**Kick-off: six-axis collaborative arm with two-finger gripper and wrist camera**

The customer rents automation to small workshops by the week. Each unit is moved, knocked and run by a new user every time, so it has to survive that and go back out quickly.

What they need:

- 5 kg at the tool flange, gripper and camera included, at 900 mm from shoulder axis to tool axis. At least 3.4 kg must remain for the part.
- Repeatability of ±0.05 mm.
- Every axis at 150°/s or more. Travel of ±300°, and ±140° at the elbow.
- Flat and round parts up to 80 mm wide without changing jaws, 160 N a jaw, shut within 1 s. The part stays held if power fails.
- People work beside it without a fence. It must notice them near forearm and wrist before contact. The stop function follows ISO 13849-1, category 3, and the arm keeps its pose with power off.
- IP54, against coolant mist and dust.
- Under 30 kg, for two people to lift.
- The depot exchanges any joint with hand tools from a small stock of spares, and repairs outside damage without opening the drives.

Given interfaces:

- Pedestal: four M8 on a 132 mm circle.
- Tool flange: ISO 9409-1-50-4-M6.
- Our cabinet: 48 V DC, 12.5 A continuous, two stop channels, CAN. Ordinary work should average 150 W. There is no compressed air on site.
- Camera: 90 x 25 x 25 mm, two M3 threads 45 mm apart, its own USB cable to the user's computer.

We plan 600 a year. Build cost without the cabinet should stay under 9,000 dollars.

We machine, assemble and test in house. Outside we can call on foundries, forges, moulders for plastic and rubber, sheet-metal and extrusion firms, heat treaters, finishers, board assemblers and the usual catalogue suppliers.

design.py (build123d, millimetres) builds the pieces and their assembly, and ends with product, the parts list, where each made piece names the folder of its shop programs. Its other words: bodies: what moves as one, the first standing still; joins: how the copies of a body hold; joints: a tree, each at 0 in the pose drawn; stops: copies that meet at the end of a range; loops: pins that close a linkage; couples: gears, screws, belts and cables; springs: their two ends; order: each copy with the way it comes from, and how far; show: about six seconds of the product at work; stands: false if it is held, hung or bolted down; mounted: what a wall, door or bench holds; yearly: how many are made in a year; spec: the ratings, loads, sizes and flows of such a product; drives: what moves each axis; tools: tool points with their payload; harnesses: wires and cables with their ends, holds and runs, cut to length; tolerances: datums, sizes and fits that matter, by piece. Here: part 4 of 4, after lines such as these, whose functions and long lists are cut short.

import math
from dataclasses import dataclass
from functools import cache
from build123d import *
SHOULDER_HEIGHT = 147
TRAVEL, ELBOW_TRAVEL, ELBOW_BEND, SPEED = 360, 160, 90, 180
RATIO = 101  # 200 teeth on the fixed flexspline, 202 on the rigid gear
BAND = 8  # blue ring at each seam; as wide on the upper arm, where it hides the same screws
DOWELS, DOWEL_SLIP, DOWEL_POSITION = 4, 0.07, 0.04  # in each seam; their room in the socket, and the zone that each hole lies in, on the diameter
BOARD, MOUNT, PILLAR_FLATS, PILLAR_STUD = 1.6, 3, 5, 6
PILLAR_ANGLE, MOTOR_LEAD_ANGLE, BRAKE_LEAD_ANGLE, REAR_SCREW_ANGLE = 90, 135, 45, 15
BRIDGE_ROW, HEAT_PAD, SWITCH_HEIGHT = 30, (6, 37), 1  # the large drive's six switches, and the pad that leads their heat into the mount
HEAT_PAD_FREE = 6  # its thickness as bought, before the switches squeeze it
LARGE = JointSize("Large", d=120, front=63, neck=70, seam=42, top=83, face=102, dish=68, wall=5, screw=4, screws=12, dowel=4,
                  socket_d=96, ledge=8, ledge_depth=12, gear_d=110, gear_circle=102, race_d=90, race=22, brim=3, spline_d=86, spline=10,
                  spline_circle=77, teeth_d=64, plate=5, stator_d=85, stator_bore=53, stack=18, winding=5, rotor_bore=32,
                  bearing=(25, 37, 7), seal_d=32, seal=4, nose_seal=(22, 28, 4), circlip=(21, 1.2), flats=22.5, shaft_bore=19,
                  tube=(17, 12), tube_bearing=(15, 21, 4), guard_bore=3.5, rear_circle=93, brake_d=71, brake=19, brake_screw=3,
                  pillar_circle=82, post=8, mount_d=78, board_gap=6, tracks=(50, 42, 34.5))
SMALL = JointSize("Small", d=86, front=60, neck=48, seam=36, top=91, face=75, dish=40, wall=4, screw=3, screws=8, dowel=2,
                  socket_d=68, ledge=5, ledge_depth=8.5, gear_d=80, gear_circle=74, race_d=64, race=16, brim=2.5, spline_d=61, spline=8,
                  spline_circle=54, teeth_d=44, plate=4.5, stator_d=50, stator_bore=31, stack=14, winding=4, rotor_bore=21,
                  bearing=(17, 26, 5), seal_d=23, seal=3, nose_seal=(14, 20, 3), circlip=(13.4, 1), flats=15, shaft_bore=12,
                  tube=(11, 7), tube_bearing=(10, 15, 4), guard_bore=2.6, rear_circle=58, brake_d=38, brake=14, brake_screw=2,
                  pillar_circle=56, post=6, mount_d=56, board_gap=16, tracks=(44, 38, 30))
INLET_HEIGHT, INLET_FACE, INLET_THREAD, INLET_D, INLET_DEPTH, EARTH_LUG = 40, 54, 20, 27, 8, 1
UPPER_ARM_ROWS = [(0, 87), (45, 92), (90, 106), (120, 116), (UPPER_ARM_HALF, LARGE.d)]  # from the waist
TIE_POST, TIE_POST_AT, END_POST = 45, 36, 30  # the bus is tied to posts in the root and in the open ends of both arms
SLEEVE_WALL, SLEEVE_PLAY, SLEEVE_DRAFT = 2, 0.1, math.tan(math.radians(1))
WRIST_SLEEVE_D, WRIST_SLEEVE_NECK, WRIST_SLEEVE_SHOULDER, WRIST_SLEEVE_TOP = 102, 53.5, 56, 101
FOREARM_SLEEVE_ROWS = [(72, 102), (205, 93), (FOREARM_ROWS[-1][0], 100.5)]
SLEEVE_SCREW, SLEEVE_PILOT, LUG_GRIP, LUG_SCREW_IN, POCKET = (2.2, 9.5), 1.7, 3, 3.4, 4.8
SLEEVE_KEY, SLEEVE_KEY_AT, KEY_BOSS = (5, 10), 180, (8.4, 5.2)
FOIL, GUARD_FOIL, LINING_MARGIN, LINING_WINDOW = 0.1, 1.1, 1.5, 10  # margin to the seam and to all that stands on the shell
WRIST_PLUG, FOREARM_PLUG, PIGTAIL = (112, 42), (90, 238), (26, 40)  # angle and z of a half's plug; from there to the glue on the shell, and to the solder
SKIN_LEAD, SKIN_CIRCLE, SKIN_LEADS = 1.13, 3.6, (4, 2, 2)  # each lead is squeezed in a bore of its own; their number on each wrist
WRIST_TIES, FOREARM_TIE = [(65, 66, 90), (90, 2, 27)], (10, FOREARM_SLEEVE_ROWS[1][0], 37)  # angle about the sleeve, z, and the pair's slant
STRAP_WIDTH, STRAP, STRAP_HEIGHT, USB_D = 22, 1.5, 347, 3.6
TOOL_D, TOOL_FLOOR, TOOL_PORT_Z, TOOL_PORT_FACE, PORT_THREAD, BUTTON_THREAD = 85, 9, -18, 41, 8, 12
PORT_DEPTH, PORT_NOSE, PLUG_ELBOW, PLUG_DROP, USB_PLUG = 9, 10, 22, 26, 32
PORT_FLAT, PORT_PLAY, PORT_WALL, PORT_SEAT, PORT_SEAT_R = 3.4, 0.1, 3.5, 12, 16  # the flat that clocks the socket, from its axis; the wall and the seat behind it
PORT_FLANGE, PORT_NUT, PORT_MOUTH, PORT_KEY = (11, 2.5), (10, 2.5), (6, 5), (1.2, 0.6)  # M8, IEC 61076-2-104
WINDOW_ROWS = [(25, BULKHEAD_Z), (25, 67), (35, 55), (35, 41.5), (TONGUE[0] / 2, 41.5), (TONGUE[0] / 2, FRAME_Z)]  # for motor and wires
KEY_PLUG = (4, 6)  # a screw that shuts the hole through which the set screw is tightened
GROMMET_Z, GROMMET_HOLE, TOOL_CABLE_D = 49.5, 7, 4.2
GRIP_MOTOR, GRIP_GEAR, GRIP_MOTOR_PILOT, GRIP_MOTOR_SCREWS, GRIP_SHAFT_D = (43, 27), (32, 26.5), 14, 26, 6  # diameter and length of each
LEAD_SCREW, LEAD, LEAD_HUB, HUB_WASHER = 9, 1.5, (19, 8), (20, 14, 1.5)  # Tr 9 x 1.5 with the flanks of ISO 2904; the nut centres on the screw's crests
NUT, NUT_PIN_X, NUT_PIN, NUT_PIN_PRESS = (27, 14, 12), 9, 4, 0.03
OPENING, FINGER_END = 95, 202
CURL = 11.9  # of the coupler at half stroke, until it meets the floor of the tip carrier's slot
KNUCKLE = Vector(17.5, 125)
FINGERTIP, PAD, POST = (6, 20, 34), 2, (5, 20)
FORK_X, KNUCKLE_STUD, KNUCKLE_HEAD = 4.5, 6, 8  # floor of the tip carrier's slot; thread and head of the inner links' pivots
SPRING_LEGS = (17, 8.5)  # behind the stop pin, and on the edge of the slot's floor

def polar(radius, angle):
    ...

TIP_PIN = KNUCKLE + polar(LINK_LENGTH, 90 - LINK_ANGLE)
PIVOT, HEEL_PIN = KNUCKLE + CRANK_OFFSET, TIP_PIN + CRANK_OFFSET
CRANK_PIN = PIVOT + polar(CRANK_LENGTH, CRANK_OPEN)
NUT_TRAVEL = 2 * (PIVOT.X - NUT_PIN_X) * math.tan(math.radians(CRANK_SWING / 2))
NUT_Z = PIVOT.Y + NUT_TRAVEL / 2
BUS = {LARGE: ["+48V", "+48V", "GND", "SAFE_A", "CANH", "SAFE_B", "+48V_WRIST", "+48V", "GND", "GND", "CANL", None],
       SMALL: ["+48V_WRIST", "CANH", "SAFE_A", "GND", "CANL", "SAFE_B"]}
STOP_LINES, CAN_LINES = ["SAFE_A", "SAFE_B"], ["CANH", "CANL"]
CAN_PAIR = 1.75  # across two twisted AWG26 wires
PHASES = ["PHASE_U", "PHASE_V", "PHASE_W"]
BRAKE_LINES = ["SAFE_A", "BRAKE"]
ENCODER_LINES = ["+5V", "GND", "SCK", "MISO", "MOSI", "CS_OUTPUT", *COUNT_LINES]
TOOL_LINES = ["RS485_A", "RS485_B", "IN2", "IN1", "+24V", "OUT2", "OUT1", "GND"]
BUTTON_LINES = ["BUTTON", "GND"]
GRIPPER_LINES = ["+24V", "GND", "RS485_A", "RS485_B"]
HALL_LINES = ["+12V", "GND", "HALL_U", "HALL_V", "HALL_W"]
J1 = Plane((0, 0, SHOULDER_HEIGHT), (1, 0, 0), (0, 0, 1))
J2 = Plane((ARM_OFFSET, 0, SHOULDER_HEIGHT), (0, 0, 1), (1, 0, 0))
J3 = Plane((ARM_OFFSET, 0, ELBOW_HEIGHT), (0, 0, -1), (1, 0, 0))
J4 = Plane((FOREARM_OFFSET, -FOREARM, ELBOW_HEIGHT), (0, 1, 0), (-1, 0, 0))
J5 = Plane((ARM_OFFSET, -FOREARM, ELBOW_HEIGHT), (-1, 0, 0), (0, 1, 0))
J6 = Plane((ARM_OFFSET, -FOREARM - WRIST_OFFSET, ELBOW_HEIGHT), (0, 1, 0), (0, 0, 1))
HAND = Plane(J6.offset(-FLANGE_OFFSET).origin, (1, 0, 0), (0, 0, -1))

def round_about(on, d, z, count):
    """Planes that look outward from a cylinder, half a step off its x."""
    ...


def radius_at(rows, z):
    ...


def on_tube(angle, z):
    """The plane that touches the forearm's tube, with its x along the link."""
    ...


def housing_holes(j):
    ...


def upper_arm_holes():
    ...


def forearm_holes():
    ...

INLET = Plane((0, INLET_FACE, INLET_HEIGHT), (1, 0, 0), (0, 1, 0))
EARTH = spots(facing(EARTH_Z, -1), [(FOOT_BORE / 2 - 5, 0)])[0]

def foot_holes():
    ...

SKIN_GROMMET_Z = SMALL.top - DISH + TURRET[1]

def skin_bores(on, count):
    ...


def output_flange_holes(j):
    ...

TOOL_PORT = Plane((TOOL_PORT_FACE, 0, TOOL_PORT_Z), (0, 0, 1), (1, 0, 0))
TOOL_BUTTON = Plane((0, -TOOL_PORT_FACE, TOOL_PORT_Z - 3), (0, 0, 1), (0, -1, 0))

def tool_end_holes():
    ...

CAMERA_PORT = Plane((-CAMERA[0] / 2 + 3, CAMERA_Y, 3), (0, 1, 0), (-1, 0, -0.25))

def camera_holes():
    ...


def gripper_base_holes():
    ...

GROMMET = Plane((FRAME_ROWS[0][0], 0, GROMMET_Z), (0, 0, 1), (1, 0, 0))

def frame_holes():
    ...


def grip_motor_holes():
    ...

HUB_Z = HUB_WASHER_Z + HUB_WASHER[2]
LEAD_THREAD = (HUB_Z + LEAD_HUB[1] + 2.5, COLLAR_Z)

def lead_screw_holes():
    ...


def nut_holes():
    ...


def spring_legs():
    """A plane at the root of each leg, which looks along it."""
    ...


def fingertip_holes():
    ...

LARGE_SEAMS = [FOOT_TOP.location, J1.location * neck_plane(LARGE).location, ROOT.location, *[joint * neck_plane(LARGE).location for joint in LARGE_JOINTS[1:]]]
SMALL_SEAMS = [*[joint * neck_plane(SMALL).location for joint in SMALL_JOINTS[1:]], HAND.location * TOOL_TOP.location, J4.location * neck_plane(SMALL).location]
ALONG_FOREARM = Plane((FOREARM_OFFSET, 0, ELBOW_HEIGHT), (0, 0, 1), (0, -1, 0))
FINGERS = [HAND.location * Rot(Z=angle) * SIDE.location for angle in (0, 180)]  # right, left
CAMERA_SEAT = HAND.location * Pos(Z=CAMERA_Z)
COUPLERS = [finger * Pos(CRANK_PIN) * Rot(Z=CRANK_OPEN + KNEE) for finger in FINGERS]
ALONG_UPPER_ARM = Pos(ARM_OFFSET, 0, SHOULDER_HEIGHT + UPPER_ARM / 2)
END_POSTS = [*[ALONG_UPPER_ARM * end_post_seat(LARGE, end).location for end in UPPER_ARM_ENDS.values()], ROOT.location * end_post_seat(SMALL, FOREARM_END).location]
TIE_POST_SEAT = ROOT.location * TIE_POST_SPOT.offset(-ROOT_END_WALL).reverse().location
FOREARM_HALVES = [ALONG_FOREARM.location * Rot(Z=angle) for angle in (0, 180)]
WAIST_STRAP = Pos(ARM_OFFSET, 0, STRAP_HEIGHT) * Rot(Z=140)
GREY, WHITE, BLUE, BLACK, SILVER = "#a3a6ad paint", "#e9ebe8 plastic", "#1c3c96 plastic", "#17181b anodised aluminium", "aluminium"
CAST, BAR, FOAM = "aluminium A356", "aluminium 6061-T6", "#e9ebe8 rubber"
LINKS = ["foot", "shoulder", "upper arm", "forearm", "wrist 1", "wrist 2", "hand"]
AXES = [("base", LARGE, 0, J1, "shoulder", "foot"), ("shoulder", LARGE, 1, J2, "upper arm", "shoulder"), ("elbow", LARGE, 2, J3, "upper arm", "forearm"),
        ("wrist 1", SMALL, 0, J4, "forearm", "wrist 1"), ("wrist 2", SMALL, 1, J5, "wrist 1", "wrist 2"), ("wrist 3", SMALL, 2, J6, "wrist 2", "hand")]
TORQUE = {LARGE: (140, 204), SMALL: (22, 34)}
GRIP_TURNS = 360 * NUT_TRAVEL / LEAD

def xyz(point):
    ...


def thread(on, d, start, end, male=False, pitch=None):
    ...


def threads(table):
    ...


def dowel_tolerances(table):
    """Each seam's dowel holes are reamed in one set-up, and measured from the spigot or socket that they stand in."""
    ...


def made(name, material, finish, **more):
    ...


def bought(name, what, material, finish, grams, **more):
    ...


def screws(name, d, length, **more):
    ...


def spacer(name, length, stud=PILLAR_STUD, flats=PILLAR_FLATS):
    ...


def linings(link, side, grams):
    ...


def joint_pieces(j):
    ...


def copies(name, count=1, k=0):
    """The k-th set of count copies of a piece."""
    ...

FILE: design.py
def named(j, k):
    """Gives the copies of the named pieces in the k-th joint or seam of a size."""
    counts = {"bearing inner": 2, "bearing outer": 2, "cable guard": 2, "plate screw": 4, "brake screw": 3, "lower pillar": 3, "middle pillar": 3,
              "upper pillar": 3, "encoder screw": 2, "dowel": DOWELS, "gear screw": j.screws, "output screw": j.screws, "seam screw": j.screws}
    return lambda *names: [copy for name in names for copy in copies(f"{j.name} {name}", counts.get(name, 1), k)]


def put(names, way=None, travel=40):
    names = [names] if isinstance(names, str) else names
    return {"put": names} if way is None else {"put": names, "from": xyz(way), "travel": travel}


def hinge(name, on, moves, at, axis, **more):
    return {"name": name, "type": "hinge", "on": on, "moves": moves, "at": xyz(at), "axis": xyz(axis), **more}


# Screws and pillars in metal are set with a sealing thread locker, which is not listed as a join
BODIES = {link: [] for link in LINKS}
JOINS, JOINTS, COUPLES, DRIVES, LOOPS, ORDER = [], [], [], [], [], []

# The six joints, each built aside
for index, (axis, j, k, at, housed, driven) in enumerate(AXES):
    of, back, front = named(j, k), at.z_dir, -at.z_dir
    inners, outers, guards = of("bearing inner"), of("bearing outer"), of("cable guard")
    pad = [f"Heat pad-{k + 1}"] if j is LARGE else []
    BODIES[housed] += of("housing", "seal track", "gasket", "cap", "stator", "bearing outer", "wave spring", "front plate", "shaft seal", "rear plate", "lead grommet", "plate screw",
                         "flexspline", "outer race", "gear screw", "brake", "brake screw", "lower pillar", "middle pillar", "upper pillar", "board mount", "tube bearing outer",
                         "encoder board", "encoder screw", "drive board")
    BODIES[housed] += [guards[1], *pad, *copies("Cap screw", 3, index)]
    BODIES[driven] += of("inner race", "rigid gear", "output flange", "nose seal", "output screw", "wire tube", "output encoder ring", "tube bearing inner", "tube nut",
                         "lip seal", "dowel", "seam screw", "band") + guards[:1]
    BODIES[f"{axis} rotor"] = of("motor shaft", "rotor", "bearing inner", "wave generator", "circlip", "brake disc", "motor encoder ring", "ring screw")
    JOINS += [[*of(a, b), how] for a, b, how in (
        ("gasket", "housing", "glue"), ("stator", "housing", "glue"), ("seal track", "housing", "glue"), ("rotor", "motor shaft", "glue"),
        ("shaft seal", "front plate", "press"), ("nose seal", "output flange", "press"), ("wire tube", "output flange", "press"), ("lead grommet", "rear plate", "press"))]
    JOINS += [[inner, *of("motor shaft"), "press"] for inner in inners] + [[dowel, *of("output flange"), "press"] for dowel in of("dowel")]
    JOINS += [[guard, seat, "press"] for guard, seat in zip(guards, of("wire tube", "drive board"))] + [[copy, *of("board mount"), "glue"] for copy in pad]
    JOINS.append([outers[1], *of("rear plate"), "glue"])
    travel = [-ELBOW_TRAVEL - ELBOW_BEND, ELBOW_TRAVEL - ELBOW_BEND] if axis == "elbow" else [-TRAVEL, TRAVEL]
    JOINTS += [hinge(axis, LINKS[index], LINKS[index + 1], at.origin, back, range=travel), hinge(f"{axis} rotor", housed, f"{axis} rotor", at.origin, back)]
    COUPLES.append({"follows": f"{axis} rotor", "drive": axis, "ratio": RATIO if housed == LINKS[index] else -RATIO, "between": of("wave generator", "rigid gear"), "unit": True})
    DRIVES.append({"joint": axis, "by": of("stator", "rotor"), "rated": TORQUE[j][0], "peak": TORQUE[j][1], "speed": SPEED, "brake": True})
    ORDER += [
        {"group": f"{axis} shaft", "steps": [put(of("motor shaft")), put(of("rotor"), back, 60), put([inners[0], outers[0]], front, 50), put([inners[1], outers[1]], back)]},
        {"group": f"{axis} plate", "steps": [put(of("front plate")), put(of("shaft seal"), front)]},
        {"group": f"{axis} output", "steps": [put(of("output flange")), put(of("nose seal"), back), put(of("wire tube"), back), put(of("dowel"), front)]},
        {"group": f"{axis} mount", "steps": [put(of("board mount")), put(of("tube bearing inner", "tube bearing outer"), front), put(of("encoder board"), front),
                                             put(of("encoder screw"), front), *[put(copy, back) for copy in pad]]},
        {"group": f"{axis} joint", "steps": [
            put(of("housing")), put(of("seal track"), front), put(of("stator"), front, 80), put(of("rear plate"), back, 80), put(of("plate screw"), back, 80),
            put(of("lead grommet"), back, 80), put(of("wave spring"), front, 80), put(f"@{axis} shaft", front, 110), put(f"@{axis} plate", front, 60),
            put(of("wave generator", "flexspline", "outer race", "inner race", "rigid gear"), front, 50), put(of("circlip"), front), put(of("gear screw"), front, 60),
            put(of("brake", "brake disc"), back, 70), put(of("brake screw"), back, 70), put(f"@{axis} output", front, 130), put(of("output screw"), front),
            put(of("motor encoder ring"), back, 60), put(of("ring screw"), -at.x_dir, 60), put(of("output encoder ring"), back, 60), put(of("lower pillar"), back, 70),
            put(f"@{axis} mount", back, 50), put(of("tube nut"), back, 50), put(of("middle pillar"), back, 50), put(of("drive board"), back), put(of("upper pillar"), back),
            put(guards[0], front), put(guards[1], back)]}]

BODIES["shoulder"] += ["Cap bezel-1"]
BODIES["upper arm"] += ["Upper arm-1", *copies("End post", 2), "Cap bezel-2", "Cap bezel-3", "Waist strap-1"]
BODIES["forearm"] += ["Forearm-1", "Tie post-1", "End post-3", "Root gasket-1", "Root cap-1", "Cap bezel-4", *copies("Cap screw", 3, 6)]
# Each half of a sleeve: its shell, electrode and guard
LAYERS = ("sleeve", "electrode", "guard foil")
FOREARM_LAYERS = [[f"Forearm {layer}-{n}" for layer in LAYERS] for n in (1, 2)]
WRIST_LAYERS = [[[f"Wrist {layer} {side}-{n}" for layer in LAYERS] for side in ("left", "right")] for n in (1, 2, 3)]
SKIN_GROMMETS = ["Four-way skin grommet-1", *copies("Skin grommet", 2)]
BODIES["forearm"] += [*FOREARM_LAYERS[0], *FOREARM_LAYERS[1], *copies("Sleeve screw", 6, 1), *copies("Sleeve key", 2), *copies("Sleeve pad", 8)]
JOINS += [[key, "Forearm-1", "press"] for key in copies("Sleeve key", 2)] + [[pad, "Forearm-1", "glue"] for pad in copies("Sleeve pad", 8)]
JOINS += [[layer, under, "glue"] for halves in (FOREARM_LAYERS, *WRIST_LAYERS) for half in halves for under, layer in zip(half, half[1:])]
for link, j, k, piece in (("upper arm", LARGE, 3, "Upper arm-1"), ("upper arm", LARGE, 4, "Upper arm-1"), ("forearm", SMALL, 3, "Forearm-1")):
    BODIES[link] += named(j, k)("dowel", "seam screw", "band") + named(j, k - 3)("seam seal")
    JOINS += [[dowel, piece, "press"] for dowel in named(j, k)("dowel")]
for k, link in enumerate(LINKS[3:6]):
    left, right = WRIST_LAYERS[k]
    BODIES[link] += [*left, *right, SKIN_GROMMETS[k], *copies("Sleeve screw", 2, k)]
    JOINS += [[left[0], right[0], "snap"], [SKIN_GROMMETS[k], f"Small cap-{k + 1}", "snap"]]
BODIES["hand"] += [f"{name}-1" for name in (
    "Tool end", "Tool socket", "Socket nut", "Tool plug", "Drag button", "Tool board", "Flange dowel", "Adapter", "Camera plate", "Camera block", "Camera", "Camera plug",
    "Gripper base", "Gripper frame", "Gripper board", "Grommet", "Grip motor", "Hub wave spring", "Hub washer", "Thrust bearing", "End bush", "Palm", "Key plug")]
BODIES["hand"] += [copy for name, count in (("Board spacer", 4), ("Board screw", 4), ("Camera screw", 2), ("Flange screw", 4), ("Frame screw", 4), ("Gripper cover", 2),
                                            ("Cover screw", 8), ("Grip motor screw", 2), ("Palm screw", 4), ("Shoulder screw", 4), ("Pivot pin", 2), ("Plug screw", 2)) for copy in copies(name, count)]
BODIES["hand"] += copies("Clip", 2, 2) + copies("Cover gasket", 2) + copies("Cover sill", 2) + copies("Wiper", 4)
JOINS += [[f"Cap bezel-{k + 1}", cap, "glue"] for k, cap in enumerate([*copies("Large cap", 3), "Root cap-1"])]  # self-adhesive, and peeled off to reach the screws
JOINS += [["Flange dowel-1", "Adapter-1", "press"], ["Grommet-1", "Gripper frame-1", "press"], ["End bush-1", "Palm-1", "press"], ["Thrust collar-1", "Lead screw-1", "glue"],
          ["Root gasket-1", "Forearm-1", "glue"],
          ["Waist strap-1", "Upper arm-1", "tie"]]  # closed by its hooks and loops

# The gripper: the lead screw draws the nut toward the motor, whose pins swing both cranks shut.
# 12.5 turns at 1250 rpm shut it in 0.6 s. With friction 0.15 in the greased thread, the rated 0.5 N m give 100 N a jaw, and a squeeze
# of 0.8 N m gives 160 N, at 6 MPa on the nut's flanks; the thread locks itself, so the motor rests while it holds
DOWN, UP, AHEAD = HAND.z_dir, -HAND.z_dir, HAND.y_dir
BODIES["lead screw"] = ["Lead screw-1", "Grip motor shaft-1", "Set screw-1", "Thrust collar-1", "Thrust bearing washer-1"]
BODIES["nut"] = ["Drive nut-1", *copies("Nut pin", 2)]
JOINTS += [hinge("grip", "hand", "lead screw", HAND.offset(HUB_Z).origin, DOWN, range=[0, math.floor(GRIP_TURNS)]),
           {"name": "nut", "type": "slide", "on": "hand", "moves": "nut", "at": xyz(HAND.offset(NUT_Z).origin), "axis": xyz(DOWN), "range": [-round(NUT_TRAVEL, 3), 0]}]
COUPLES.append({"follows": "nut", "drive": "grip", "ratio": -LEAD / 360, "between": ["Drive nut-1", "Lead screw-1"]})
DRIVES.append({"joint": "grip", "by": ["Grip motor-1", "Grip motor shaft-1"], "rated": 0.5, "peak": 1.25, "speed": 7500})
CRANK_STEPS, FINGER_STEPS, SPRINGS, STOPS = [], [], [], []
for k, (side, finger) in enumerate(zip(("right", "left"), map(Plane, FINGERS))):
    n, out, way, pin, along = k + 1, finger.x_dir, finger.z_dir, finger.from_local_coords, Plane(COUPLERS[k])
    cranks, studs = copies("Crank", 2, k), copies("Shoulder screw", 2, k)
    crank, coupler, link, tip = (f"{side} {name}" for name in ("crank", "coupler", "link", "tip"))
    BODIES[crank] = [*cranks, f"Crank hub-{n}", f"Stop pin-{n}", f"Finger spring-{n}", f"Short pin-{n}", f"Clip-{n + 6}"]
    BODIES[coupler], BODIES[link] = [f"Coupler-{n}"], [f"Inner link-{n}"]
    BODIES[tip] = [f"Tip carrier-{n}", f"Fingertip-{n}", f"Finger pad-{n}", *copies("Fingertip screw", 2, k), f"Long pin-{n}", f"Heel pin-{n}", f"Clip-{n}", f"Clip-{n + 2}"]
    JOINTS += [hinge(crank, "hand", crank, pin(PIVOT), way), hinge(coupler, crank, coupler, pin(CRANK_PIN), way, range=[-CURL, 0], after={"grip": round(GRIP_TURNS / 2)}),
               hinge(link, "hand", link, pin(KNUCKLE), way), hinge(tip, link, tip, pin(TIP_PIN), way)]
    LOOPS += [{"between": [coupler, tip], "at": xyz(pin(HEEL_PIN)), "axis": xyz(way)},
              {"between": [crank, "nut"], "type": "slot", "at": xyz(pin(Vector(NUT_PIN_X, NUT_Z))), "axis": xyz(way),
               "along": xyz((pin(Vector(NUT_PIN_X, NUT_Z)) - pin(PIVOT)).normalized())}]
    STOPS += [{"joint": coupler, "at": 0, "between": [f"Coupler-{n}", f"Stop pin-{n}"]}, {"joint": coupler, "at": -CURL, "between": [f"Coupler-{n}", f"Tip carrier-{n}"]}]
    tips = [xyz(along.from_local_coords(leg.offset(length).origin)) for leg, length in zip(spring_legs(), SPRING_LEGS)]
    SPRINGS.append({"copy": f"Finger spring-{n}", "from": [crank, tips[0]], "to": [coupler, tips[1]]})
    JOINS += [[plate, f"Crank hub-{n}", "glue"] for plate in cranks]  # each crank has its own fork, so the hub carries no torque
    JOINS += [[f"Stop pin-{n}", plate, "press"] for plate in cranks] + [[f"Nut pin-{n}", "Drive nut-1", "press"], [f"Finger pad-{n}", f"Fingertip-{n}", "glue"]]
    JOINS += [[wiper, seat, "glue"] for wiper, seat in zip(copies("Wiper", 2, k), ("Gripper frame-1", "Palm-1"))]
    JOINS += [[f"Cover gasket-{n}", f"Gripper cover-{n}", "glue"], [f"Cover sill-{n}", f"Cover gasket-{n}", "glue"]]
    ORDER += [{"group": f"{side} cranks", "steps": [put(cranks[0]), put([f"Crank hub-{n}", f"Stop pin-{n}"], -way), put(cranks[1], -way), put(f"Coupler-{n}", out),
                                                    put(f"Finger spring-{n}", -along.x_dir), put(f"Short pin-{n}", AHEAD), put(f"Clip-{n + 6}", DOWN, 8)]},
              {"group": f"{side} finger", "steps": [put(f"Tip carrier-{n}"), put(f"Fingertip-{n}", -out), put(copies("Fingertip screw", 2, k), out), put(f"Finger pad-{n}", -out)]},
              {"group": f"cover {n}", "steps": [put(f"Gripper cover-{n}"), put(f"Cover gasket-{n}", -way), put(f"Cover sill-{n}", -way)]}]
    CRANK_STEPS += [put(f"@{side} cranks", (pin(PIVOT) - pin(Vector(NUT_PIN_X, NUT_Z))).normalized(), 50), put(f"Pivot pin-{n}", AHEAD, 50), put(f"Clip-{n + 4}", DOWN, 8)]
    FINGER_STEPS += [put(f"Inner link-{n}", (pin(TIP_PIN) - pin(KNUCKLE)).normalized()), put(studs[0], way), put(studs[1], -way),
                     put(f"@{side} finger", DOWN), put([f"Long pin-{n}", f"Heel pin-{n}"], AHEAD, 50), put([f"Clip-{n}", f"Clip-{n + 2}"], DOWN, 8)]
ORDER += [
    {"group": "screw and nut", "steps": [put("Drive nut-1"), put(copies("Nut pin", 2), AHEAD), put("Lead screw-1", UP), put("Thrust collar-1", DOWN)]},
    {"group": "palm", "steps": [put("Palm-1"), put("End bush-1", UP), put(["Wiper-2", "Wiper-4"], UP)]},
    {"group": "gripper", "steps": [
        put("Gripper frame-1"), put(["Grip motor-1", "Grip motor shaft-1"], UP, 90), put(copies("Grip motor screw", 2), DOWN, 60),
        put(["Wiper-1", "Wiper-3"], DOWN, 60), put("Hub wave spring-1", DOWN, 60), put("Hub washer-1", DOWN, 60),
        put("@screw and nut", DOWN, 60), put(["Thrust bearing washer-1", "Thrust bearing-1"], DOWN), put("@palm", DOWN), put(copies("Palm screw", 4), DOWN),
        put("Set screw-1", AHEAD),  # while the wave spring holds the lead screw against its thrust bearing
        put("Key plug-1", AHEAD), *CRANK_STEPS, *FINGER_STEPS,
        put("Grommet-1", HAND.x_dir), put(copies("Board spacer", 2, 1), -AHEAD), put("Gripper board-1", -AHEAD), put(copies("Board screw", 2, 1), -AHEAD)]},
    {"group": "tool end", "steps": [put("Tool end-1"), {"put": ["Tool socket-1"], "path": [xyz(-25 * HAND.x_dir), xyz(50 * UP)]}, put("Socket nut-1", HAND.x_dir),
                                    put("Drag button-1", -AHEAD), put(copies("Board spacer", 2), UP, 50),
                                    put("Tool board-1", UP, 50), put(copies("Board screw", 2), UP, 50), put("Small lip seal-3", UP)]},
    {"group": "upper arm tube", "steps": [put("Upper arm-1"), put(named(LARGE, 3)("dowel"), DOWN), put(named(LARGE, 4)("dowel"), UP),
                                          *[put(f"End post-{k + 1}", Plane(END_POSTS[k]).z_dir, 10) for k in (0, 1)]]},
    {"group": "forearm tube", "steps": [put("Forearm-1"), put("Tie post-1", J3.z_dir, 120), put("End post-3", Plane(END_POSTS[2]).z_dir, 10),
                                        put(named(SMALL, 3)("dowel"), AHEAD), put("Large lip seal-3", J3.z_dir),
                                        *[put([f"Sleeve key-{k + 1}", *copies("Sleeve pad", 4, k)], Plane(half).y_dir) for k, half in enumerate(FOREARM_HALVES)]]}]


def closed(j, k):
    """A seam's radial screws, then the band over them."""
    seam = (LARGE_SEAMS if j is LARGE else SMALL_SEAMS)[k]
    seats = round_about(Plane(seam), j.gear_d, BAND / 2, j.screws)
    # The band is one closed ring: it waits stretched on the barrel, and is slid into the seam
    return [*[put(screw, seat.z_dir, 16) for screw, seat in zip(named(j, k)("seam screw"), seats)], {"put": named(j, k)("band"), "in_place": "opened"}]


def capped(index):
    _, j, k, at, *_ = AXES[index]
    return [put(named(j, k)("gasket"), at.z_dir, 70), put(named(j, k)("cap"), at.z_dir, 70), put(copies("Cap screw", 3, index), at.z_dir),
            put(f"Cap bezel-{k + 1}" if j is LARGE else SKIN_GROMMETS[k], at.z_dir)]


def sleeved(halves, way):
    """Each half of a sleeve gets its electrode, guard and pigtail, is plugged in, and goes on."""
    steps = []
    for (half, *layers), out in zip(halves, (way, -way)):
        steps += [{"group": f"lined {half}", "steps": [put(half), *[put(layer, -out, 55) for layer in layers]]}, put(f"@lined {half}", out, 70)]
    return steps


for (axis, j, k, at, *_), seam in zip(AXES, (1, 3, 4, 3, 0, 1)):  # each joint takes the seal on its own neck along
    seal = named(j, seam)("lip seal") if seam < 3 else named(j, seam - 3)("seam seal")
    next(step for step in ORDER if step["group"] == f"{axis} joint")["steps"].append(put(seal, at.x_dir))
ORDER += [
    put("Foot-1"), put("Inlet socket-1", INLET.z_dir), put("Earth washer-1", DOWN), put("Earth screw-1", DOWN), put("Large lip seal-1", UP),
    put("@base joint", UP), *closed(LARGE, 0), put("@shoulder joint", J2.z_dir), *closed(LARGE, 1), put("@upper arm tube", UP), *closed(LARGE, 3),
    put("@elbow joint", UP), *closed(LARGE, 4), put("@forearm tube", -J3.z_dir), *closed(LARGE, 2), put("@wrist 1 joint", -J4.x_dir), *closed(SMALL, 3), *capped(3),
    *sleeved(FOREARM_LAYERS, ALONG_FOREARM.y_dir), put(copies("Sleeve screw", 3, 2), ALONG_FOREARM.y_dir), put(copies("Sleeve screw", 3, 3), -ALONG_FOREARM.y_dir),
    put("@wrist 2 joint", -J5.x_dir), *closed(SMALL, 0), put("@wrist 3 joint", -J6.x_dir), *closed(SMALL, 1), put("@tool end", DOWN), *closed(SMALL, 2),
    put("Foot plate-1", DOWN), put(copies("Foot plate screw", 4), DOWN), *[step for index in (0, 1, 2, 4, 5) for step in capped(index)],
    put("Root gasket-1", -J3.z_dir), put("Root cap-1", -J3.z_dir), put(copies("Cap screw", 3, 6), -J3.z_dir), put("Cap bezel-4", -J3.z_dir)]
for k, at in enumerate((J4, J5, J6)):
    ORDER += [*sleeved(WRIST_LAYERS[k], at.y_dir), put(copies("Sleeve screw", 2, k), at.y_dir)]
CAMERA_OUT = Plane(CAMERA_SEAT * CAMERA_PORT.location).z_dir
ORDER += [
    put("Adapter-1", DOWN), put("Flange dowel-1", DOWN), put("Camera plate-1", DOWN), put("Gripper base-1", DOWN), put(copies("Flange screw", 4), DOWN),
    put("@gripper", DOWN), put(copies("Frame screw", 2), HAND.x_dir), put(copies("Frame screw", 2, 1), -HAND.x_dir),
    put("Tool plug-1", HAND.x_dir), put("@cover 1", -AHEAD), put(copies("Cover screw", 4), -AHEAD), put("@cover 2", AHEAD), put(copies("Cover screw", 4, 1), AHEAD),
    put("Camera block-1", DOWN), put("Camera-1", DOWN), put(copies("Camera screw", 2), UP), put("Camera plug-1", CAMERA_OUT), put(copies("Plug screw", 2), CAMERA_OUT),
    {"put": ["Waist strap-1"], "in_place": "wound"}]

# ---------------------------------------------------------------- Wiring
# +48V    from the cabinet through the inlet: 3 A as a rule, 12.5 A without end, which its fuse allows, and 30 A for a second; its resistor
#         takes the braking energy. Three wires a pole run from drive board to drive board, through the hollow axes, as far as the elbow.
#         A large motor's phases carry 11 A at rated torque and 16 A at peak, which it draws from the rail only at full speed
# +48V_WRIST  behind a 5 A slow fuse on the elbow's board, one wire a pole to the three wrist boards (2 A a phase, 3 A at peak) and the tool board
# SAFE_A  48 V 1 A behind a 2 A fuse and one channel of the cabinet's safety relay. It alone feeds the brake coils and the gate drivers,
#         and no motor can feed it back
# SAFE_B  48 V 0.01 A behind a 0.1 A fuse and the relay's other channel. Through a divider, it alone lifts the enable pins
#         of the bridge's gate drivers and of the brake's
#         On a stop the drives ramp down, and half a second later both channels open. Either alone makes the bridges dead and drops
#         the brakes, whatever the controllers do, while these and the encoders stay alive (ISO 13849-1 category 3). Each drive reads
#         both lines back, and so does the relay: if one stays live after a stop, or when they are opened in turn at each start,
#         the cabinet's contactor cuts +48V and the arm stays locked out
# +12V    0.02 A, made from SAFE_A on each drive board for the gate drivers of bridge and brake switch
# +5V     0.2 A, made from the 48 V rail behind a 1 A fuse on each drive board, for the two sensors of the encoder board
# +3V3    0.1 A, made on each board with a controller; on the wrist boards also for the converter that reads the sleeves' electrodes
# +24V    made on the tool board, behind a 1.5 A fuse that resets itself; with RS485 it goes through the tool socket to the gripper board,
#         whose bridge gives the grip motor 3.2 A a phase, and 5.7 A at standstill (0.9 A from the rail) while it squeezes
# USB 5 V 0.7 A, from the user's computer to the camera, outside the arm
# CAN     1 Mbit/s on a twisted pair, ended by 120 ohms in the cabinet and on the tool board; each of its seven nodes has an 8 MHz crystal

COLOURS = {"+48V": "red", "+48V_WRIST": "red", "+24V": "red", "+12V": "red", "+5V": "red", "SAFE_A": "orange", "SAFE_B": "violet", "GND": "black", "CANH": "yellow", "CANL": "green",
           "PHASE_U": "red", "PHASE_V": "white", "PHASE_W": "black", "HALL_U": "yellow", "HALL_V": "green", "HALL_W": "blue", "BRAKE": "blue",
           "SCK": "yellow", "MISO": "green", "MOSI": "grey", "CS_OUTPUT": "white", "MOTOR_A": "blue", "MOTOR_B": "brown", "RS485_A": "white", "RS485_B": "brown",
           "IN1": "yellow", "IN2": "green", "OUT1": "blue", "OUT2": "grey", "BUTTON": "white"}
# The ways of the bus in a joint, from its plug on the drive board
TO_AXIS = {LARGE: [27, (-12, -2, 66), (-4, -1, 67)], SMALL: [42, (-14, -5, 74), (-7, -2, 77), (0, 0, 68)]}
THROUGH_NECK = {LARGE: [(45, 0, 59), (48, 0, 40), (54, 0, 22), (59, 0, 7)], SMALL: [(25, 0, 76), (33, 0, 62), (33.5, 0, 30), (36, 0, 13), (38, 0, 4)]}
UP_THE_ARM = [xyz((ALONG_UPPER_ARM * Pos(-27, 0, z)).position) for z in (-120, 0, 120)]

# The camera's cable has a loop for each joint: the hold at its end, its length and its way
CAMERA_LOOPS = {"wrist 3": [510, [5, -535, 465], [-50, -535, 485], [-75, -525, 520], [-45, -515, 570], [10, -510, 610], [65, -490, 635]],
                "wrist 2": [560, [135, -385, 645], [145, -320, 640], [95, -290, 640], [55, -340, 635], [90, -390, 632]],
                "forearm": [490, [190, -290, 600], [175, -270, 520], [110, -275, 515], [85, -290, 570], [60, -255, 625]],
                "waist": [545, [-50, -140, 610], [-75, -105, 560], [-50, -75, 500], [-10, -45, 475], [35, -20, 460], [75, 5, 425]],
                "computer": [210]}


def led(at, points):
    return [xyz(at.from_local_coords(Vector(*point))) for point in points]


def upright(angle, points):
    """Points (r, z) in the half plane at an angle about a joint's axis."""
    return [polar(r, angle) + Vector(0, 0, z) for r, z in points]


def aim(at, way):
    return xyz(at.from_local_coords(Vector(*way)) - at.origin)


def socket(board, number, **more):
    return {"board": board, "ref": f"J{number}", **more}


def leads(copy, at, point, out, row, pitch):
    return {"on": copy, "by": "lead", "at": led(at, [point])[0], "out": aim(at, out), "row": aim(at, row), "pitch": pitch}


def current(net, amps):
    return amps if net.startswith(("+", "GND", "PHASE", "SAFE", "BRAKE")) else 0.02


def straight(name, after, first, length, way, second, nets, size, amps, **run):
    """A harness of one run, pin to pin."""
    return {"name": name, "after": after, "ends": {"a": first, "b": second}, "runs": [{"via": ["a", length, *way, "b"], **run}],
            "wires": [[net, f"a.{pin}", f"b.{pin}", f"{size} {COLOURS[net]}", current(net, amps)] for pin, net in enumerate(nets, 1)]}


def joint_harnesses(axis, j, k, at):
    pick, rim = lambda large, small: large if j is LARGE else small, j.board_d / 2 + 2.5
    stator, brake, reader, board = named(j, k)("stator", "brake", "encoder board", "drive board")
    out, top = polar(1, BRAKE_LEAD_ANGLE), j.drive_z + BOARD
    winding = leads(stator, at, upright(MOTOR_LEAD_ANGLE, [(j.lead_circle / 2, j.stack_z + j.stack + j.winding)])[0], (0, 0, 1), polar(1, MOTOR_LEAD_ANGLE + 90), pick(2.4, 1.5))
    coil = leads(brake, at, upright(BRAKE_LEAD_ANGLE, [(j.brake_d / 2, j.brake_z + 6)])[0], out, polar(1, BRAKE_LEAD_ANGLE + 90), 1.3)
    motor_way = [(j.lead_circle / 2, j.brake_z + 2), (rim, j.encoder_z), *pick([(rim, top + 1)], [(rim - 1, top + 5), (23, top + 20)])]
    return [straight(f"{axis} motor", board, winding, pick(64, 104), led(at, upright(MOTOR_LEAD_ANGLE, motor_way)), socket(board, 3, fitted_in_place=True),
                     PHASES, pick("AWG18 silicone", "AWG24 silicone"), pick(11.2, 2), cover="sleeve"),
            straight(f"{axis} brake", board, coil, pick(75, 84), led(at, upright(BRAKE_LEAD_ANGLE, [(rim - 2, j.brake_z + 16), (rim, top + 5), (rim - 5, top + 16)])), socket(board, 4), BRAKE_LINES, "AWG26 silicone", 0.2),
            straight(f"{axis} encoders", reader, socket(reader, 1), pick(52, 66), led(at, upright(270, [(rim, j.encoder_z + 3), (rim + 0.5, top + 4), (rim - 5, top + 14)])),
                     socket(board, 5, after=board), ENCODER_LINES, "AWG28 PTFE", 0.1)]


def bus(name, after, first, second, sizes, runs, holds, gauge=22):
    """Supply, both stop lines and the CAN pair from one board to the next, in fine-stranded PTFE wire that bears the twist.
    Along the two arms the pair is bought ready twisted; in the short buses, which turn once each way, it is twisted on the bench in a longer lay."""
    pins = [{net: [pin for pin, line in enumerate(BUS[j], 1) if line == net] for net in BUS[j]} for j in sizes]
    lines = {"+48V" if sizes[1] is LARGE else "+48V_WRIST": (gauge, 4.2), "GND": (gauge, 4.2), "SAFE_A": (24, 1), "SAFE_B": (26, 0.01)}
    wires = [[net, f"a.{a}", f"b.{b}", f"AWG{size} PTFE flex {COLOURS[net]}", amps] for net, (size, amps) in lines.items() for a, b in zip(pins[0][net], pins[1][net])]
    pair = [[net, *(str(end[net][0]) for end in pins), COLOURS[net], 0.02] for net in CAN_LINES]
    harness = {"name": name, "after": after, "ends": {"a": first, "b": second}, "holds": holds, "runs": runs, "wires": wires}
    if any(run["cover"] == "braid" for run in runs):
        harness["cables"] = [{"kind": "2x0.14 twisted pair, PTFE flex robot cable without a jacket", "d": CAN_PAIR, "from": "a", "to": "b", "cores": pair}]
    else:
        wires += [[net, f"a.{a}", f"b.{b}", f"AWG26 PTFE flex {colour}, twisted pair", amps] for net, a, b, colour, amps in pair]
    return harness


def twisted(*via):
    return {"via": list(via), "cover": "twisted"}


def braided(*via):
    return {"via": list(via), "cover": "braid"}


def on_post(copy, at, length):
    """A tie round a post and the bus, which runs along its flat."""
    return {"tie": copy, "at": led(Plane(at), [(0, PILLAR_FLATS / 2 + 2.3, length - 8)])[0], "along": xyz(-Plane(at).z_dir)}


def necked(board, **more):
    return socket(board, 1, keyed="both bus sockets carry the same pins", **more)


def axis_bus(index, name, second, size, runs, after=None, gauge=22, **holds):
    """A bus that leaves a joint through its hollow axis. It twists only between the two guards; its plug goes on once the crimped wires have passed."""
    _, j, k, at, *_ = AXES[index]
    (front, back, board), top = named(j, k)("cable guard", "drive board"), j.drive_z + BOARD
    guards = {hold: {"by": guard, "at": xyz(at.offset(z).origin), "along": xyz(-at.z_dir)} for hold, guard, z in (("board", back, top), ("flange", front, j.flange_z))}
    first = socket(board, 2, fitted_in_place=True, keyed="both bus sockets carry the same pins")
    through = twisted("a", TO_AXIS[j][0], *led(at, TO_AXIS[j][1:]), "board", round(top - j.flange_z + 0.6, 1), "flange")
    return bus(name, after or board, first, second, (j, size), [through, *runs], guards | holds, gauge)


def skin_harnesses(k, n, bore, layers, at, rows, plug, way, holds=()):
    """The n-th lead of the k-th wrist: micro coax from the drive board through the cap to a latching plug pair on a sleeve's half.
    The half's pigtail is glued to the shell; the core goes on to the electrode, and the driven screen to the guard."""
    (half, foil, guard), (angle, z), (glue, solder), joint = layers, plug, PIGTAIL, AXES[k + 3][3]
    lead, tail, nets, sizes = f"wrist {k + 1} lead {n}", f"wrist {k + 1} pigtail {n}", (f"SKIN{n}", "SCREEN"), ("AWG30 PTFE white", "AWG30 PTFE black")
    inside = lambda down, depth, aside=0: led(at, upright(angle + aside, [(radius_at(rows, z - down) - SLEEVE_WALL - depth, z - down)]))[0]
    pair = {"on": half, "by": "PicoBlade 2", "at": inside(0, 3.3), "row": aim(at, polar(1, angle + 90))}
    soldered = {"by": "solder", "out": aim(at, upright(angle, [(-0.3, 1)])[0])}
    cap = {"by": SKIN_GROMMETS[k], "at": xyz(skin_bores(joint.offset(SKIN_GROMMET_Z - 1), SKIN_LEADS[k])[bore].origin), "along": xyz(joint.z_dir), "after": SKIN_GROMMETS[k]}
    return [{"name": lead, "after": f"Small gasket-{k + 1}", "holds": {"cap": cap, **dict(holds)}, "runs": [["board", 57, "cap", *way, "strip", 6, "pair"]],
             "ends": {"board": socket(f"Small drive board-{k + 1}", 5 + n, exit=aim(joint, polar(1, -35 if n < 4 else 35)), keyed="numbered, and each lead is cut to its socket"),
                      "strip": {"by": "strip", "at": inside(-8, 3.3), "along": xyz(-at.z_dir), "body": LINKS[k + 3]},
                      "pair": {**pair, "out": xyz(at.z_dir), "mates": f"{tail}.pair"}},
             "cables": [{"kind": "micro coax", "d": SKIN_LEAD, "from": "board", "to": "strip", "amps": 0.001}],
             "wires": [[net, f"strip.{pin}", f"pair.{pin}", size, 0.001] for pin, (net, size) in enumerate(zip(nets, sizes), 1)]},  # its core and its sleeved screen
            {"name": tail, "after": guard, "holds": {"shell": {"by": "glue", "on": half, "at": inside(glue, 1), "along": xyz(-at.z_dir)}},
             "ends": {"pair": {**pair, "out": xyz(-at.z_dir), "mates": f"{lead}.pair"}, "electrode": {**soldered, "on": foil, "at": inside(solder, FOIL)},
                      "guard": {**soldered, "on": guard, "at": inside(solder + LINING_WINDOW, FOIL + GUARD_FOIL, 8 * math.copysign(1, angle))}},
             "runs": [["pair", glue - 1, "shell", solder - glue, "electrode"], ["shell", solder - glue + LINING_WINDOW + 2, "guard"]],
             "wires": [[nets[0], "pair.1", "electrode.1", sizes[0], 0.001], [nets[1], "pair.2", "guard.1", sizes[1], 0.001]]}]


def wrist_skin(k, at):
    barrel, top, harnesses = [(z, WRIST_SLEEVE_D) for z in (-SMALL.front, WRIST_SLEEVE_SHOULDER)], SKIN_GROMMET_Z, []
    for n, (side, layers) in enumerate(zip((1, -1), WRIST_LAYERS[k]), 1):
        angle = side * WRIST_PLUG[0]
        way = [86, *led(at, upright(angle, [(10, top + 8), (30, top + 5.5), (42, top - 5), (45, 62)]))]
        harnesses += skin_harnesses(k, n, n - 1, layers, at, barrel, (angle, WRIST_PLUG[1]), way)
    return harnesses


def taped(angle, z, along):
    spot = on_tube(angle, z)
    return {"by": "tape", "on": "Forearm-1", "at": led(ALONG_FOREARM, [spot.offset(SKIN_LEAD / 2).origin])[0], "along": aim(ALONG_FOREARM, aim(spot, polar(1, along))), "after": SKIN_GROMMETS[0]}


def forearm_skin_leads():
    """Wrist 1 also reads the forearm's halves. Their leads pass the notches at its neck, and are taped to the casting."""
    harnesses, top = [], SKIN_GROMMET_Z
    ways = [(-1, {"neck": taped(92, 288, 180)}, [45]), (1, {"neck": taped(76, 288, 100), "seam": taped(0, 288, 90), "far": taped(-76, 288, 100)}, [57, "seam", 57, "far", 51])]
    for k, (side, holds, rest) in enumerate(ways):
        to_neck = led(J4, [(9, 3 * side, top + 8), (29, 8 * side, top + 6), (41, 11 * side, top - 4), (44, 12 * side, 65), (46, 6 * side, 51), (52, side, 45), (60, side, 45)])
        harnesses += skin_harnesses(0, k + 3, k + 2, FOREARM_LAYERS[k], Plane(FOREARM_HALVES[k]), FOREARM_SLEEVE_ROWS, FOREARM_PLUG, [112 + 6 * k, *to_neck, "neck", *rest], holds)
    return harnesses


def on_sleeve(copy, at, d, tie, along):
    angle, z, _ = tie
    return {"tie": copy, "at": led(at, upright(angle, [((d + USB_D) / 2, z)]))[0], "along": along}


BOARDS = copies("Large drive board", 3) + copies("Small drive board", 3)
HARNESSES = [harness for axis, j, k, at, *_ in AXES for harness in joint_harnesses(axis, j, k, at)]
HARNESSES += [harness for k, at in enumerate((J4, J5, J6)) for harness in wrist_skin(k, at)] + forearm_skin_leads()
INLET_BUS = axis_bus(0, "inlet bus", leads("Inlet socket-1", INLET, (0, 0, -INLET_DEPTH), (0, 0, -1), (1, 0, 0), 1.5), LARGE,
                     [twisted("flange", 72, [0, 10, INLET_HEIGHT + 8], "b")], after="@base joint")
INLET_BUS["runs"].append(["b", 70, [12, 15, 24], "earth"])
INLET_BUS["ends"]["earth"] = {"on": "Earth screw-1", "by": "ring M4", "at": xyz(EARTH.origin), "out": [-1, 0, 0], "row": xyz(EARTH.z_dir)}
INLET_BUS["wires"].append(["PE", "b.12", "earth.1", "AWG18 silicone green-yellow"])
HARNESSES += [
    INLET_BUS,
    axis_bus(1, "shoulder bus", necked(BOARDS[0], after="@shoulder joint"), LARGE, [twisted("flange", 88, *led(J1, THROUGH_NECK[LARGE][::-1]), "b")]),
    # Tied in while both ends of the arm are open; each tail is fed into its joint's neck as the seam closes, and plugged under the open cap
    bus("upper arm bus", "End post-2", necked(BOARDS[1], after="@upper arm tube"), necked(BOARDS[2], after="@elbow joint"), (LARGE, LARGE),
        [twisted("a", 100, *led(J2, THROUGH_NECK[LARGE][:2]), "below"), braided("below", 302, *UP_THE_ARM, "above"), twisted("above", 100, *led(J3, THROUGH_NECK[LARGE][1::-1]), "b")],
        {hold: on_post(f"End post-{k + 1}", END_POSTS[k], END_POST) for k, hold in enumerate(("below", "above"))}),
    # Tied through the root's opening and in the open wrist end, before wrist 1 goes on
    axis_bus(2, "forearm bus", necked(BOARDS[3], after="@wrist 1 joint"), SMALL,
             [twisted("flange", 72, "root"), braided("root", 305, "wrist"), twisted("wrist", 110, *led(J4, THROUGH_NECK[SMALL][2::-1]), "b")], gauge=18,
             root={**on_post("Tie post-1", TIE_POST_SEAT, TIE_POST), "after": "@forearm tube"},
             wrist={**on_post("End post-3", END_POSTS[2], END_POST), "after": "@forearm tube"}),
    axis_bus(3, "wrist 1 bus", necked(BOARDS[4], after="@wrist 2 joint"), SMALL, [twisted("flange", 100, *led(J5, THROUGH_NECK[SMALL][::-1]), "b")]),
    axis_bus(4, "wrist 2 bus", necked(BOARDS[5], after="@wrist 3 joint"), SMALL, [twisted("flange", 100, *led(J6, THROUGH_NECK[SMALL][::-1]), "b")]),
    axis_bus(5, "tool bus", socket("Tool board-1", 1), SMALL, [twisted("flange", 68, *led(HAND, [(3, 6, -24), (1, 17, -25), (-8, 17, -34), (-14, 11, -38)]), "b")]),
    straight("tool socket", "Tool board-1", leads("Tool socket-1", HAND, TOOL_PORT.offset(-PORT_DEPTH).origin, (-1, 0, 0), (0, 1, 0), 0.8), 34, led(HAND, [(24, -2, -22), (18, -8, -29)]),
             socket("Tool board-1", 2, fitted_in_place=True), TOOL_LINES, "AWG28 PTFE", 0.8),
    straight("drag button", "Tool board-1", leads("Drag button-1", HAND, TOOL_BUTTON.offset(-PORT_DEPTH).origin, (0, 1, 0), (1, 0, 0), 1.3), 30, led(HAND, [(-2, -22, -25), (-6, -15, -28)]),
             socket("Tool board-1", 3), BUTTON_LINES, "AWG28 PTFE", 0.01),
    straight("grip motor", "Gripper board-1", leads("Grip motor-1", HAND, (-GRIP_MOTOR[0] / 2, 0, 47), (-1, 0, 0), (0, 0, 1), 1.3), 72,
             led(HAND, [(-28, -8, 47), (-23, -23, 47), (-8, -26, 40)]), socket("Gripper board-1", 2), PHASES, "AWG22 PTFE", 3.2),
    straight("grip sensors", "Gripper board-1", leads("Grip motor-1", HAND, (-GRIP_MOTOR[0] / 2, 0, 53), (-1, 0, 0), (0, 0, 1), 0.8), 42,
             led(HAND, [(-27, -8, 53), (-22, -22, 54)]), socket("Gripper board-1", 3), HALL_LINES, "AWG28 PTFE", 0.02),
    {"name": "gripper cable", "after": "Tool plug-1",
     "ends": {"plug": {"on": "Tool socket-1", "drawn": "Tool plug-1", "by": "M8 8", "at": led(HAND, [(TOOL_PORT_FACE + PLUG_ELBOW, 0, TOOL_PORT_Z + PLUG_DROP)])[0], "out": xyz(DOWN)},
              "strip": {"by": "strip", "at": led(HAND, [(WINDOW_ROWS[2][0] - 2, 0, GROMMET_Z)])[0], "along": xyz(-HAND.x_dir), "body": "hand"},
              "board": socket("Gripper board-1", 1, fitted_in_place=True)},
     "holds": {"grommet": {"by": "Grommet-1", "at": led(HAND, [GROMMET.offset(-2).origin])[0], "along": xyz(-HAND.x_dir)}},
     "runs": [["plug", 57, *led(HAND, [(62, 0, 39)]), "grommet", 7, "strip", 38, *led(HAND, [(27, -8, GROMMET_Z), (22, -22, 50)]), "board"]],
     "cables": [{"kind": "4x0.14 twisted pair cable grey", "d": TOOL_CABLE_D, "from": "plug", "to": "strip",
                 "cores": [[net, str(TOOL_LINES.index(net) + 1), str(pin), COLOURS[net], current(net, 0.8)] for pin, net in enumerate(GRIPPER_LINES, 1)]}],
     "wires": [[net, f"strip.{pin}", f"board.{pin}", f"AWG26 {COLOURS[net]}", current(net, 0.8)] for pin, net in enumerate(GRIPPER_LINES, 1)]},
    {"name": "camera cable", "after": "Camera plug-1",
     "ends": {"camera": {"on": "Camera-1", "drawn": "Camera plug-1", "by": "USB-C", "at": xyz((CAMERA_SEAT * CAMERA_PORT.offset(USB_PLUG).location).position), "out": aim(HAND, CAMERA_PORT.z_dir)},
              "computer": {"by": "open", "at": [72, 64, SHOULDER_HEIGHT], "out": [0.15, 0, 1], "body": "upper arm"}},
     "holds": {"wrist 3": on_sleeve("Wrist sleeve left-3", J6, WRIST_SLEEVE_D, WRIST_TIES[0], [0.42, 0.9, 0]),
               "wrist 2": on_sleeve("Wrist sleeve left-2", J5, WRIST_SLEEVE_D, WRIST_TIES[1], [0.45, 0.9, 0]),
               "forearm": on_sleeve("Forearm sleeve-1", ALONG_FOREARM, FOREARM_SLEEVE_ROWS[1][1], FOREARM_TIE, [-0.6, 0.8, -0.1]),
               "waist": {"by": "Waist strap-1", "at": xyz((WAIST_STRAP * Pos((UPPER_ARM_ROWS[0][1] + 1 + USB_D) / 2, 0)).position), "along": [0, 0, -1], "after": "Waist strap-1"}},
     "runs": [["camera", *[step for hold, loop in CAMERA_LOOPS.items() for step in (*loop, hold)]]],
     "cables": [{"kind": "black USB robot cable", "d": USB_D, "from": "camera", "to": "computer", "amps": 0.7}]}]

# ---------------------------------------------------------------- Parts list and ratings

GRIP_MOTOR_NAME = "flat brushless servo gear motor 43 mm with cover and Hall sensors, 24 V 70 W, 32 mm planetary 4.8:1, 1250 rpm, 0.5 N m rated, 1.25 N m peak"
THRUST_BEARING_NAME = "needle thrust bearing AXK 0515 with two washers AS 0515, 5 x 15 x 4, 9 kN static"
BLACK_STEEL, TRAPEZOIDAL = "blackened steel", {"form": "Tr", "angle": 30}
PINCH = {"right coupler": 0, "left coupler": 0}  # springs and grip keep the couplers on their stop pins, and the pads parallel
DOWELLED = {"Foot": foot_holes(), "Upper arm": upper_arm_holes(), "Forearm": forearm_holes(), "Tool end": tool_end_holes(),
            **{f"{j.name} {name}": holes(j) for j in (LARGE, SMALL) for name, holes in (("housing", housing_holes), ("output flange", output_flange_holes))}}

product = {
    "name": "Six-axis collaborative arm with two-finger gripper",
    "yearly": 600,
    "pieces": {
        **made("Foot", CAST, GREY, threads=threads(foot_holes())),
        **made("Foot plate", "aluminium 5052-H32", SILVER),
        **made("Upper arm", CAST, GREY, threads=threads(upper_arm_holes())),
        **made("Forearm", CAST, "#e9ebe8 paint", threads=threads(forearm_holes())),
        **made("Root gasket", "foam", FOAM),
        **made("Root cap", "PC-ABS", WHITE),
        **made("Cap bezel", "PC", "#e6e7e1 plastic"),
        **made("Forearm sleeve", "PC-ABS", WHITE),
        **made("Sleeve pad", "foam", FOAM),
        **made("Wrist sleeve left", "PC-ABS", WHITE),
        **made("Wrist sleeve right", "PC-ABS", WHITE),
        **joint_pieces(LARGE),
        **joint_pieces(SMALL),
        **made("Tool end", BAR, SILVER, threads=threads(tool_end_holes())),
        **made("Tool board", "FR4", "green plastic"),
        **made("Adapter", BAR, SILVER),
        **made("Camera plate", "aluminium 5052-H32", SILVER),
        **made("Camera block", BAR, SILVER),
        **made("Gripper base", BAR, BLACK, threads=threads(gripper_base_holes())),
        **made("Gripper frame", BAR, BLACK, threads=threads(frame_holes())),
        **made("Gripper cover", BAR, BLACK),
        **made("Cover gasket", "foam", "black rubber"),
        **made("Cover sill", "foam", "black rubber"),
        **made("Wiper", "rubber NBR", "black rubber"),
        **made("Gripper board", "FR4", "green plastic"),
        **made("Palm", BAR, BLACK),
        **made("Lead screw", "alloy steel 42CrMo4", BLACK_STEEL, threads=[thread(Plane.XY, LEAD_SCREW, *LEAD_THREAD, True, LEAD) | TRAPEZOIDAL, *threads(lead_screw_holes())]),
        **made("Thrust collar", "alloy steel 42CrMo4", BLACK_STEEL),
        **made("Drive nut", "phosphor bronze", "bronze", threads=[bore | TRAPEZOIDAL for bore in threads(nut_holes())]),
        **made("Crank", "alloy steel 42CrMo4", BLACK_STEEL),
        **made("Crank hub", "phosphor bronze", "bronze"),
        **made("Coupler", BAR, BLACK),
        **made("Inner link", BAR, BLACK),
        **made("Finger spring", "spring steel", BLACK_STEEL),
        **made("Tip carrier", BAR, BLACK),
        **made("Fingertip", BAR, SILVER, threads=threads(fingertip_holes())),
        **made("Finger pad", "rubber NBR", "black rubber"),
        **made("Long pin", "stainless steel 420", "steel"),
        **made("Heel pin", "stainless steel 420", "steel"),
        **made("Pivot pin", "stainless steel 420", BLACK_STEEL),
        **made("Short pin", "stainless steel 420", "steel"),
        **bought("Inlet socket", "M23 panel socket, 3 pins and earth for 30 A and 4 signal pins, with O-ring and potted leads", "brass C360", "nickel", 60, threads=[thread(Plane.XY, INLET_THREAD, 0, -INLET_DEPTH, True, 1.5)]),
        **bought("Earth washer", "serrated contact washer M4", "spring steel", "zinc steel", 0.4),
        **bought("Tool socket", "M8 panel socket for rear mounting, with flat, 8 pins, 1.5 A, with O-ring and leads", "brass C360", "nickel", 8,
                 threads=[thread(Plane.XY, PORT_THREAD, 1 - PORT_WALL, PORT_NOSE, True, 1)]),
        **bought("Socket nut", "panel lock nut M8 x 1, 10 across", "brass C360", "nickel", 0.8, threads=[thread(Plane.XY, PORT_THREAD, 0, PORT_NUT[1], False, 1)]),
        **bought("Tool plug", "M8 angled plug, 8 pins, moulded on", "PA6", "black plastic", 9, threads=[thread(Plane.XY, PORT_THREAD, 4, PORT_NOSE, False, 1)]),

        **bought("Drag button", "piezo push button 12 mm, 24 V 0.2 A, with O-ring and leads", "stainless steel 303", "steel", 8, threads=[thread(Plane.XY, BUTTON_THREAD, 0, -PORT_DEPTH, True, 1)]),
        **bought("Camera", "stereo depth camera 90 x 25 x 25, USB 5 V 0.7 A", BAR, SILVER, 72, threads=threads(camera_holes())),
        **bought("Camera plug", "USB-C plug for two lock screws, moulded on", "PVC", "black plastic", 6),
        **bought("Waist strap", "hook-and-loop strap 22 mm", "fabric", "#cfd0d6 fabric", 5),
        **bought("Grommet", "cable grommet for a 7 mm hole", "rubber EPDM", "black rubber", 0.3),
        **bought("Grip motor", GRIP_MOTOR_NAME, "steel C45", "zinc steel", 255, threads=threads(grip_motor_holes())),
        **bought("Grip motor shaft", GRIP_MOTOR_NAME, "steel C45", "steel", 5),
        **bought("Shoulder screw", "shoulder screw 5 x 4.4, M4", "stainless steel 303", "steel", 2, threads=[thread(Plane.XY, 4, 0, -KNUCKLE_STUD, male=True)]),
        **bought("Thrust bearing", THRUST_BEARING_NAME, "bearing steel 100Cr6", "steel", 2),
        **bought("Thrust bearing washer", THRUST_BEARING_NAME, "bearing steel 100Cr6", "steel", 1),
        **bought("End bush", "plain bearing bush 5 x 7 x 4, lined with PTFE", "phosphor bronze", "bronze", 0.6),
        **bought("Hub washer", "plain thrust washer 14 x 20 x 1.5", "acetal (POM)", "black plastic", 0.4),
        **bought("Hub wave spring", "wave spring washer 14 x 20 x 0.2, free height 2, 20 N at height 1", "spring steel", "steel", 0.3),
        **bought("Heat pad", f"soft self-adhesive thermal gap pad {HEAT_PAD[1]} x {HEAT_PAD[0]}, {HEAT_PAD_FREE} thick, 6 W/mK", "silicone", "#8fa3b8 rubber", 3),
        **linings("Wrist", " left", 8), **linings("Wrist", " right", 8), **linings("Forearm", "", 10),
        **bought("Skin grommet", "slit sealing grommet for a 7 mm hole in a 2 mm wall, two 1 mm bores", "rubber EPDM", "black rubber", 0.25),
        **bought("Four-way skin grommet", "slit sealing grommet for a 7 mm hole in a 2 mm wall, four 1 mm bores", "rubber EPDM", "black rubber", 0.25),
        **spacer("Tie post", TIE_POST), **spacer("End post", END_POST),
        "Stop pin": {"bought": "ISO2338 5x20"},
        "Sleeve key": {"bought": "ISO2338 {}x{}".format(*SLEEVE_KEY)},
        "Flange dowel": {"bought": "ISO2338 6x26"},
        **bought("Nut pin", "hardened dowel pin 4 m6 x 20, ISO 8734", "bearing steel 100Cr6", "steel", 2),
        "Set screw": {"bought": "ISO4026 M3x6"},
        "Sleeve screw": {"bought": "TAPPING {}x{}".format(*SLEEVE_SCREW)},
        "Clip": {"bought": "DIN6799 3.2"},
        **bought("Board spacer", "nylon spacer 5.5 x 3.2 x 4", "PA6", "white plastic", 0.1),
        **screws("Foot plate screw", 3, 8), **screws("Earth screw", 4, 8), **screws("Cap screw", 3, 8), **screws("Plug screw", 2, 10, finish=BLACK_STEEL),
        **screws("Board screw", 3, 10), **screws("Camera screw", 3, 20), **screws("Flange screw", 6, 25), **screws("Grip motor screw", 3, 10), **screws("Key plug", *KEY_PLUG),
        **screws("Frame screw", 4, 16, finish=BLACK_STEEL), **screws("Cover screw", 3, 16, finish=BLACK_STEEL),
        **screws("Palm screw", 2.5, 12, finish=BLACK_STEEL), **screws("Fingertip screw", 3, 10, finish=BLACK_STEEL),
    },
    "tolerances": {name: dowel_tolerances(holes) for name, holes in DOWELLED.items()},
    "bodies": BODIES,
    "joins": JOINS,
    "joints": JOINTS,
    "loops": LOOPS,
    "stops": STOPS,
    "springs": SPRINGS,
    "couples": COUPLES,
    "drives": DRIVES,
    "tools": [{"on": "Gripper frame-1", "at": xyz(HAND.offset(FINGER_END - FINGERTIP[2] / 2).origin), "payload_kg": 3.8}],  # 5 kg at the flange, less gripper and camera
    "harnesses": HARNESSES,
    "order": ORDER,
    "show": [
        {"move": {"base": -40, "shoulder": 10, "elbow": -4, "wrist 1": 6, "wrist 2": 25, "wrist 3": 45, "grip": math.floor(GRIP_TURNS), **PINCH}, "seconds": 1.2},
        {"move": {"shoulder": 22, "elbow": 8, "wrist 1": 30, "wrist 2": 0, "wrist 3": 90, "grip": 0, **PINCH}, "seconds": 0.8},
        {"move": {"grip": 3100, **PINCH}, "seconds": 0.6},
        {"move": {"base": 20, "shoulder": -5, "elbow": -15, "wrist 1": -10, "wrist 2": -35, "wrist 3": -45}, "seconds": 1.4},
        {"move": {"shoulder": 18, "elbow": 8, "wrist 1": 26, "wrist 2": 0}, "seconds": 0.9},
        {"move": {"grip": 0, **PINCH}, "seconds": 0.6},
        {"move": {"base": 0, "shoulder": 0, "elbow": 0, "wrist 1": 0, "wrist 3": 0}, "seconds": 1}],
    "stands": False,
    "mounted": ["Foot-1"],
    "spec": {"grams": 26200, "volts": 48, "watts": 150, "ip": 54, "mates": [["Tool end-1", "PCD 50"], ["Foot-1", "PCD 132"]],  # arm 25 kg, hand 1.2 kg
             "work": [{"drive": "grip", "by": "motor", "out": "nut", "travel": round(NUT_TRAVEL, 1), "newtons": 1000, "rated": 1250}],  # N at the nut, N mm of the motor's squeeze
             "loads": [{"on": "Fingertip-1", "newtons": 160, "way": xyz(HAND.x_dir)}]},
}
